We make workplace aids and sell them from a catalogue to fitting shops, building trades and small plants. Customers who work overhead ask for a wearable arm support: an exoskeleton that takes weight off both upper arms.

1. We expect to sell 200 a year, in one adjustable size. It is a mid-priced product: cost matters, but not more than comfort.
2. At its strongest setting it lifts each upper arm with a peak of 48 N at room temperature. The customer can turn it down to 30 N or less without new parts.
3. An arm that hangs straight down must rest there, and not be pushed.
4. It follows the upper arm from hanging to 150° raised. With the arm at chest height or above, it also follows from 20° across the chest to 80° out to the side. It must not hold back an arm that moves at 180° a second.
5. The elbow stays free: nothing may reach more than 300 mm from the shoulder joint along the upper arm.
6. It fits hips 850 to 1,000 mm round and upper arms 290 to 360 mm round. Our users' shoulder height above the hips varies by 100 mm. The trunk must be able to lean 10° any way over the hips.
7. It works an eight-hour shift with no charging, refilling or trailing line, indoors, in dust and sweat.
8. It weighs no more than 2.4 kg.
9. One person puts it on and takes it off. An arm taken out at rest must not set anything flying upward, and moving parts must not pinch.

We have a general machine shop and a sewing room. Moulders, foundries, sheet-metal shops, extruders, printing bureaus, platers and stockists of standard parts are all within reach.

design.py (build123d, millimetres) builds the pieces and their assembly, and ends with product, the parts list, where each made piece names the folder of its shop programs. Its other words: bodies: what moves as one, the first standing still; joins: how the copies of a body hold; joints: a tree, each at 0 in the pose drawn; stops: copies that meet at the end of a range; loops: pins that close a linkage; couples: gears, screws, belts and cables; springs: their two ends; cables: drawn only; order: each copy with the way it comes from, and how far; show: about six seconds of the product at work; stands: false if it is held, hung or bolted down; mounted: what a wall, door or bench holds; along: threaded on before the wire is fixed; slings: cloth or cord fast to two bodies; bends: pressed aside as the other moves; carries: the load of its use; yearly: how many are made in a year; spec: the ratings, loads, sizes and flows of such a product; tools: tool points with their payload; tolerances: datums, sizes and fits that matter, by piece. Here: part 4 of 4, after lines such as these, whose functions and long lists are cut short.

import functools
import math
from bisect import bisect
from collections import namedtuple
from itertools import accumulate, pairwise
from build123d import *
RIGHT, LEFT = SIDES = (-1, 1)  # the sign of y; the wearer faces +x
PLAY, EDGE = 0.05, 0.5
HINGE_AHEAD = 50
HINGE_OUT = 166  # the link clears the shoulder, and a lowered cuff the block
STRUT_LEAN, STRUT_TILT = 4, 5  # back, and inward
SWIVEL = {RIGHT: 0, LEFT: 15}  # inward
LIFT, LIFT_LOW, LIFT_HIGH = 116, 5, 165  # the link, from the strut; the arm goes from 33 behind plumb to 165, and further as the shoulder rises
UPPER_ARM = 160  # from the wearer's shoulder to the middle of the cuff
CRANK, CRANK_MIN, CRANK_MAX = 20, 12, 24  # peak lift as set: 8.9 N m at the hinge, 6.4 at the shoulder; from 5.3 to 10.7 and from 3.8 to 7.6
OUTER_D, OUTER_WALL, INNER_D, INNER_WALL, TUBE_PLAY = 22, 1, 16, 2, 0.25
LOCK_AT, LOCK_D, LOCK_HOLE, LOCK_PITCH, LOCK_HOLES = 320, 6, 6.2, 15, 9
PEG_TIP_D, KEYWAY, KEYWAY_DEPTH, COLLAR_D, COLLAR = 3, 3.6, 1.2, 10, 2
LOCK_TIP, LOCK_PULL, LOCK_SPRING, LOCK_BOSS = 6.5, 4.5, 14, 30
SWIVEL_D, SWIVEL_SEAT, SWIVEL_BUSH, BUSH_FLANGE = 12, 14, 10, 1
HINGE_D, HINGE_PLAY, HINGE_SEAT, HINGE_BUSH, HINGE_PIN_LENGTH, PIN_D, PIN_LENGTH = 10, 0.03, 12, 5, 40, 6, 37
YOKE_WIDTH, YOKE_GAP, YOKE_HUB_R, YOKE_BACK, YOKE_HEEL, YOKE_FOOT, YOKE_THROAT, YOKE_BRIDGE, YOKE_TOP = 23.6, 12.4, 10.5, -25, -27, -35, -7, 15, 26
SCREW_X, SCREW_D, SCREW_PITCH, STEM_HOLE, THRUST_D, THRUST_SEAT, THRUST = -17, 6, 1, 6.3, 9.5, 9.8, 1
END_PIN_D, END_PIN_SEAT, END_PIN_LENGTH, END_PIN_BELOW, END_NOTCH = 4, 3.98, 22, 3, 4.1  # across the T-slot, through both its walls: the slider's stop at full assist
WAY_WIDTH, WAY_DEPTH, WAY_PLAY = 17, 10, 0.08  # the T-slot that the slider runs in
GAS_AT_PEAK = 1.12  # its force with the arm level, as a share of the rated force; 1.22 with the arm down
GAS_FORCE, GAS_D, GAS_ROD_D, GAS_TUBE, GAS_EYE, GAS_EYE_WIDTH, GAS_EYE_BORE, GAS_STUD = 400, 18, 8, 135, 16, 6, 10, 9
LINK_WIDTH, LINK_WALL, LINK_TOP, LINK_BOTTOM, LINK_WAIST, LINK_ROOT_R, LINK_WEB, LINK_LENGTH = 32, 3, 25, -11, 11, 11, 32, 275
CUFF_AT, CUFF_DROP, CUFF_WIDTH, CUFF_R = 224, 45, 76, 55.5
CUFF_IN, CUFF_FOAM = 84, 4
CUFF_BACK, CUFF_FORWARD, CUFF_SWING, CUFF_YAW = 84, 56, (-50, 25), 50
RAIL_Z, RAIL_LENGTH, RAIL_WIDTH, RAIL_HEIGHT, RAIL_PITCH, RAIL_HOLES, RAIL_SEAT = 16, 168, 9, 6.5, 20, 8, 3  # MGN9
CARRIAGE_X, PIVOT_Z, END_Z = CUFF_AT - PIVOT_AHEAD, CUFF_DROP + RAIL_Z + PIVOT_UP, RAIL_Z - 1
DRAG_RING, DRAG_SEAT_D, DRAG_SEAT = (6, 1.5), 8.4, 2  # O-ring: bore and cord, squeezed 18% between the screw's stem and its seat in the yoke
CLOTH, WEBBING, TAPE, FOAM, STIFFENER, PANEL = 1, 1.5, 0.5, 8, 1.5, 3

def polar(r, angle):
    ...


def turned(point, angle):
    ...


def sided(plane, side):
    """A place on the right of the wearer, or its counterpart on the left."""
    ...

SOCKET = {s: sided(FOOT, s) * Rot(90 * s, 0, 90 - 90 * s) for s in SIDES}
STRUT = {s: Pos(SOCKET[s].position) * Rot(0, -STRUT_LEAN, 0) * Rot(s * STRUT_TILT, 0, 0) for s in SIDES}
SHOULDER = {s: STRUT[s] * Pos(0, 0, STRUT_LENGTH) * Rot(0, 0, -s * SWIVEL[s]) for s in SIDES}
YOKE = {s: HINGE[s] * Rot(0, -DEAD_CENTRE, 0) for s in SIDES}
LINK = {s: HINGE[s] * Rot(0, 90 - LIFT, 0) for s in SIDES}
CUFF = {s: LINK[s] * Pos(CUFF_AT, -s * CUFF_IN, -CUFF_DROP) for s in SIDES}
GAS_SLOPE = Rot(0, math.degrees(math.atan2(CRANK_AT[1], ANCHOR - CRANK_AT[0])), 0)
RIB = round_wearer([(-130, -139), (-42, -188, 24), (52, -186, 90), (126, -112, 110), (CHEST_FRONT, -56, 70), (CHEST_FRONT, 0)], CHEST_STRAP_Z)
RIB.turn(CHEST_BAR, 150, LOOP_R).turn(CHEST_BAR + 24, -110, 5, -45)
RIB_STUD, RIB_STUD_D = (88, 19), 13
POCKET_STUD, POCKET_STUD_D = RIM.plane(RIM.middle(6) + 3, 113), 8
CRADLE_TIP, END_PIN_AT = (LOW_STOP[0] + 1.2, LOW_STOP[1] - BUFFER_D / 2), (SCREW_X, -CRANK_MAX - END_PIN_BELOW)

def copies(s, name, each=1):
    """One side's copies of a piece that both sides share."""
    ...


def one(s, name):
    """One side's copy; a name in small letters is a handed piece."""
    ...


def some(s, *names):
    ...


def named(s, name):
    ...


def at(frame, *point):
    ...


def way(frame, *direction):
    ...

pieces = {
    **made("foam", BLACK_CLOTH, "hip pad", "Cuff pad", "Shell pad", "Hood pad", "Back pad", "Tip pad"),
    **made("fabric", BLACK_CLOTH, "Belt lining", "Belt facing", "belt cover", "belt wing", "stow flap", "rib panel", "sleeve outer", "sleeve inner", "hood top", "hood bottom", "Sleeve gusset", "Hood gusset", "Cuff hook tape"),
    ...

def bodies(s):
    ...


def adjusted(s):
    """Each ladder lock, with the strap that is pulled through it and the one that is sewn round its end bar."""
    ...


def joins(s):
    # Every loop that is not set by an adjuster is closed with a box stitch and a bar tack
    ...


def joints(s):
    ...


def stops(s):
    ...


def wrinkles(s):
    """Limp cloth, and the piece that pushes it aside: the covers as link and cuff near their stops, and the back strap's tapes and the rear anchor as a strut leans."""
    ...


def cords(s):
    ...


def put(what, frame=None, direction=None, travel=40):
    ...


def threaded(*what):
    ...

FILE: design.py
def side_groups(s):
    """One side's strut and arm, each built on the bench."""
    strut, shoulder, yoke, link = STRUT[s], SHOULDER[s], YOKE[s], LINK[s]
    up, down, inboard, outboard = (0, 0, 1), (0, 0, -1), (0, -s, 0), (0, s, 0)
    my, group = functools.partial(one, s), lambda name, *steps: {"group": named(s, name), "steps": list(steps)}
    built = lambda name: "@" + named(s, name)
    flanks = lambda name: [put(copy, link, (0, y, 0), 20) for copy, y in zip(copies(s, name, 2), SIDES)]
    bolts, nuts, pins, screws = copies(s, "Cross bolt", 2), copies(s, "Lock nut", 2), copies(s, "Link pin", 2), copies(s, "Guard screw, thread lock", 6)
    rail_screws = copies(s, "Rail screw, thread lock", RAIL_HOLES)
    # The gas spring is pinned at its free length, with the crank at its longest and the link 17 degrees past its upper stop; the stop pin goes in once the link is drawn down.
    # The adjusting head is first tried on a slip pin; the gap under it is gauged, and the shim pack is made up to the next tenth below.
    # The ball stud, the gas spring's rod end and the plunger go in with liquid thread lock.
    return [
        group("foot", put(my("Ball stud")), put(my("Socket cover"), strut, up), put(my("Tube plug"), strut, up)),
        group("inner tube", put(my("Inner tube")), put(my("Guide shoe"), strut, down), put(my("Guide bush"), strut, up, 120), put(my("Swivel spigot"), strut, up), put(copies(s, "Tube pin", 2), strut, outboard), put(my("Stop dowel"), strut, up)),
        group("height lock", put(my("block body")), put(my("Height spring"), strut, outboard), put(my("Height pin"), strut, outboard, 55), put(my("Knob"), strut, inboard), put(my("Knob pin"), strut, up, 60)),
        group("crank", put(my("Rod eye")), put(my("Eye bush"), link, outboard), put(my("Crank slider"), yoke, (-1, 0, 0)), put(my("Crank pin"), yoke, (0, 1, 0)),
              put(my("Crank screw"), yoke, up), put(my("Collar washer"), yoke, up)),
        group("gas spring", put(some(s, "Gas spring tube", "Gas spring rod")), *flanks("Eye spacer")),
        group("stud", put(my("Cuff stud")), put(my("Swing pin"), link, inboard), put(my("Carriage plate"), link, outboard), put(my("Stud screw, thread lock"), link, outboard)),
        group("link", put(my("Arm link")), *flanks("Hinge bush"), put(some(s, "Cuff rail", "Cuff carriage"), link, inboard), put(rail_screws[:3], link, inboard, 20),
              {**put(rail_screws[3:], link, inboard, 20), "aside": {my("Cuff carriage"): way(link, -CUFF_BACK, 0, 0)}}, put(copies(s, "Slide buffer", 2), link, inboard, 20), put(copies(s, "End screw, thread lock", 2), link, inboard, 20),
              put(my("Tip pad"), link, up)),
        group("cuff", put(my("Cuff shell")), put(my("Yaw pin"), link, down), put(my("Shell pad"), link, down), *threaded(*some(s, "Cuff strap", "Cuff band", "Cuff pad", "Cuff tape", "Cuff hook tape", "Pull tab")),
              put(my("cuff hanger"), link, up), put(my("Yaw washer"), link, up), put(my("Yaw clip"), link, (-1, 0, 0))),
        group("arm", put(my("Yoke")), put(my("Shoulder tube"), link, inboard), put(bolts[1], shoulder, up, 50), put(nuts[1], shoulder, down), put(built("crank"), yoke, down, 85), put(my("End pin"), yoke, outboard),
              *(put(my(name), yoke, up) for name in ("Drag ring", "Thrust washer", "Head shim", "Adjusting head")), put(my("Head pin"), yoke, outboard),
              put(built("gas spring"), link * GAS_SLOPE, (1, 0, 0)), put(built("link"), link, up, 80), put(my("Hinge pin"), link, outboard, 50), put(copies(s, "Hinge clip", 2), link, (-1, 0, 0)),
              put(pins[1], link, outboard, 50), put(my("Stop buffer"), link, up), put(pins[0], link, outboard, 50), put(copies(s, "Pin clip", 4), link, up),
              put(some(s, "Parking plunger body", "Parking plunger pin"), link, inboard),
              put(my("Guard right half"), link, (0, -1, 0)), put(my("Guard left half"), link, (0, 1, 0)), put(screws[:3], link, (0, -1, 0)), put(screws[3:], link, (0, 1, 0)),
              put(my("Hood pad"), link, inboard, 100), put(my("Swivel head"), link, inboard),
              *(put(copy, shoulder, side) for copy, side in zip(copies(s, "Swivel bush", 2), (up, down))), put(bolts[0], shoulder, up, 50), put(nuts[0], shoulder, down),
              put(my("sleeve inner"), link, inboard, 60), put(built("stud"), link, inboard), put(copies(s, "Carriage screw, thread lock", 4), link, inboard), put(built("cuff"), link, inboard), put(my("Cuff clip"), link, up),
              put(my("sleeve outer"), link, outboard), put(my("Sleeve tape"), link, outboard), put(my("hood bottom"), shoulder, down, 70), *threaded(*some(s, "Sleeve gusset", "Hood gusset"))),
        group("strut", put(my("Outer tube")), put(built("foot"), strut, down), put(my("Plug pin"), strut, outboard), put(built("inner tube"), strut, up, 200), put(my("Stop peg"), strut, outboard),
              put(my("block cover"), strut, outboard), put(built("height lock"), strut, inboard), put(copies(s, "Block screw", 4), strut, inboard, 60), *threaded(my("Back pad"))),
    ]


def belt_steps(s):
    """All is sewn to the facing before the stiffener and the socket are bolted through it."""
    inside = functools.partial(put, frame=SOCKET[s], direction=(0, -1, 0))
    return [
        *threaded(one(s, "hip webbing")), put(one(s, "belt cover"), WORLD, (0, s, 0), 210), put(one(s, "Pocket stud"), sided(POCKET_STUD, s), (0, 0, 1)),
        *threaded(*some(s, "belt wing", "Seam tape", "stow flap", "Stow tab", "Stow zip")),
        *(step for lock, _, sewn in adjusted(s)[2:] for step in (*threaded(sewn), {"put": [lock], "along": sewn})),
        inside(one(s, "Belt stiffener")), {"put": [one(s, "Ball socket")], "path": [way(SOCKET[s], 0, 2 * WEBBING, 0), [0, 0, 90]]}, inside(copies(s, "Socket washer", 2)), inside(copies(s, "Socket screw, thread lock", 2)), *threaded(one(s, "hip pad")),
    ]


def side_steps(s):
    strut, shoulder = STRUT[s], SHOULDER[s]
    return [
        put("@" + named(s, "arm"), strut, (0, 0, 1), 90), put(one(s, "Swivel clip"), strut, (-1, 0, 0)), put(one(s, "hood top"), strut, (0, 0, 1), 60), put(one(s, "Hood tape"), shoulder, (0, s, 0)), *threaded(one(s, "Hood seam")),
        *threaded(one(s, "Side strap")), {"put": [one(s, "Side adjuster")], "along": one(s, "Side strap")}, *threaded(one(s, "Side tab")), {"put": [one(s, "Back adjuster")], "along": "Back strap-1"},
        *threaded(*some(s, "rib panel", "Rib tail", ("Back tape", 2))), put(one(s, "Rib stud"), sided(RIB.plane(*RIB_STUD), s), (0, 0, 1)),
        *(step for lock, pulled, sewn in adjusted(s)[:2] for step in (*threaded(pulled), {"put": [lock], "along": pulled}, *threaded(sewn))), *threaded(*some(s, "diagonal strap", "rear strap")),
    ]


def both(rows):
    return [row for s in SIDES for row in rows(s)]


def arms(raised, out, forward=0, inward=0):
    """The joints as they follow upper arms that are raised so far from plumb, in a plane so far out from straight ahead, about the wearer's shoulders."""
    height = PIVOT_Z - CUFF_DROP
    ahead, up = turned((CUFF_AT - UPPER_ARM, -CUFF_DROP), LIFT - 90)
    arm = Vector(0, 0, -1).rotate(Axis.Y, -raised).rotate(Axis.Z, out).rotate(Axis.Y, STRUT_LEAN)
    cuff = Vector(HINGE_AHEAD + ahead, HINGE_OUT - CUFF_IN, up) + arm * UPPER_ARM
    swivel = math.degrees(math.atan2(cuff.Y, cuff.X) - math.asin((HINGE_OUT - CUFF_IN) / math.hypot(cuff.X, cuff.Y)))
    arm, cuff = arm.rotate(Axis.Z, -swivel), cuff.rotate(Axis.Z, -swivel)
    pitch, yaw = math.degrees(math.atan2(arm.Z, arm.X)), math.degrees(math.asin(arm.Y))
    stud = Vector(cuff.X - HINGE_AHEAD, cuff.Z) + Vector(polar(PIVOT_Z, pitch + 90))
    along = math.sqrt(stud.length**2 - height**2)
    slope = math.degrees(math.atan2(stud.Y, stud.X) - math.atan2(height, along))
    return {named(s, name): round(value, 1) for s in SIDES for name, value in (
        ("lift", slope + 90 - LIFT), ("cuff slide", along - CUFF_AT), ("cuff swing", pitch - slope), ("cuff yaw", yaw), ("swivel", swivel + SWIVEL[s]), ("foot.tilt", forward), ("foot.lean", -s * inward))}


WORLD = Pos(0, 0, 0)
SUPPORT = GAS_AT_PEAK * GAS_FORCE * CRANK_MAX / CUFF_AT  # newtons under each arm
FITS = {  # a point on the feature, its band and its roughness; the crank screw's end play is set by shims, and needs none
    "Yoke": [((HINGE_D / 2, (YOKE_WIDTH + YOKE_GAP) / 4, 0), "H7", 0.8), ((SCREW_X + END_PIN_SEAT / 2, (YOKE_WIDTH + WAY_WIDTH) / 4, END_PIN_AT[1]), "H7", 0.8),
             ((SCREW_X + DRAG_SEAT_D / 2, 0, YOKE_TOP - DRAG_SEAT / 2), "H11", 3.2)],
    "Arm link": [((HINGE_SEAT / 2, (LINK_WIDTH - LINK_WALL) / 2, 0), "H7", 0.8)],
    "Swivel head": [((SWIVEL_SEAT / 2, 0, 0), "H7", 0.8)],
    "Hinge pin": [(((HINGE_D - HINGE_PLAY) / 2, 0, 0), "h7", 0.8)],
    "Crank screw": [(((SCREW_D - PLAY) / 2, 0, YOKE_TOP - DRAG_SEAT / 2), "h9", 0.8)],
}

# No motor, board, sensor or supply: the gas springs store what the wearer's arms put in.
product = {
    "name": "Passive arm-support exoskeleton",
    "yearly": 200,
    "pieces": pieces,
    "bodies": {"belt": ["Belt lining-1"], **bodies(RIGHT), **bodies(LEFT)},
    "joins": both(joins) + [
        ["Spine strap-1", "Belt facing-1", "sew"], ["Belt tab-3", "Belt facing-1", "sew"], ["Ladder lock-3", "Belt tab-3", "sew"], ["Ladder lock-3", "Spine strap-1", "clamp"],
        ["Right belt strap-1", "Belt buckle plug-1", "sew"], ["Left belt strap-1", "Belt buckle socket-1", "sew"], ["Left chest strap-1", "Chest buckle socket-1", "sew"]],
    "joints": both(joints),
    "stops": both(stops),
    "loops": [{"between": [named(s, "gas rod"), named(s, "slider")], "at": at(YOKE[s], 0, 0, -CRANK), "axis": way(YOKE[s], 0, 1, 0)} for s in SIDES],
    "couples": [{"follows": named(s, "crank"), "drive": named(s, "assist setting"), "ratio": SCREW_PITCH / 360, "between": some(s, "Crank slider", "Crank screw")} for s in SIDES],
    "springs": [{"copy": one(s, "Height spring"), "from": [named(s, "strut"), at(STRUT[s], 0, -s * (OUTER_D / 2 + COLLAR + LOCK_SPRING), LOCK_AT)],
                 "to": [named(s, "height pin"), at(STRUT[s], 0, -s * (OUTER_D / 2 + COLLAR), LOCK_AT)]} for s in SIDES],
    "slings": [["Back strap-1", "right strut", "left strut"], *([one(s, name), named(s, "strut"), "belt"] for s in SIDES for name in ("Side strap", "shoulder strap")),
               *([one(s, "Sleeve gusset"), named(s, "arm"), named(s, "shoulder")] for s in SIDES), *([one(s, "Hood gusset"), named(s, "shoulder"), named(s, "arm")] for s in SIDES),
               *([one(s, name), named(s, "arm"), named(s, "shoulder")] for s in SIDES for name in ("sleeve outer", "sleeve inner")),
               *([one(s, name), named(s, "shoulder"), named(s, "arm")] for s in SIDES for name in ("hood top", "hood bottom"))],
    "bends": both(wrinkles),
    "cables": both(cords),  # cords only: nothing is electric
    "order": [
        *both(side_groups), put("Belt facing-1"), *threaded("Spine strap-1"), {"put": ["Ladder lock-3"], "along": "Spine strap-1"}, *threaded("Belt tab-3"),
        *both(belt_steps), *threaded("Belt lining-1", "Upper belt tape-1", "Lower belt tape-1"),
        *(step for s in SIDES for step in (*threaded(one(s, "Belt tab")), {"put": [one(s, "Ladder lock")], "along": one(s, "Belt tab")})),
        put(["Belt buckle socket-1", "Belt buckle plug-1"], WORLD, (1, 0, 0)), *both(lambda s: threaded(*some(s, "belt strap", "Tail hem"))),
        *(step for s in SIDES for step in (put("@" + named(s, "strut"), SOCKET[s], (0, 0, 1), 60), put(copies(s, "Cover screw, thread lock", 2), SOCKET[s], (0, 0, 1), 20))),
        *threaded("Back strap-1"), *both(side_steps),
        {"group": "chest buckle", "steps": [put(["Chest buckle socket-1", "Chest buckle plug-1"]), *threaded("Right chest strap-1", "Left chest strap-1")]}, put("@chest buckle", WORLD, (0, 0, 1)),
    ],
    "show": [{"move": arms(100, 25), "seconds": 0.8}, {"move": arms(55, 35), "seconds": 0.5}, {"move": arms(20, 85), "seconds": 0.7}, {"move": arms(90, 25), "seconds": 0.9}, {"move": arms(162, 30, inward=3), "seconds": 1.1},
             {"move": arms(105, 80, forward=3), "seconds": 1.3}, {"move": dict.fromkeys(arms(LIFT, 0), 0), "seconds": 1.1}],
    "stands": False,
    "mounted": ["Belt lining-1"],
    "carries": [{"on": some(s, "Cuff shell"), "newtons": round(SUPPORT)} for s in SIDES],  # the wearer's arm at full assist
    "tolerances": {name: {"general": "ISO 2768-mK", "features": [{"at": list(point), "size": size, "ra": ra} for point, size, ra in found]} for name, found in FITS.items()},
    "tools": [{"on": one(s, "Cuff shell"), "at": at(CUFF[s], 0, 0, 0), "payload_kg": round(SUPPORT / 9.81, 1)} for s in SIDES],  # it holds no tool: this is the arm weight that a cuff takes off
    "spec": {"grams": 2400},
}
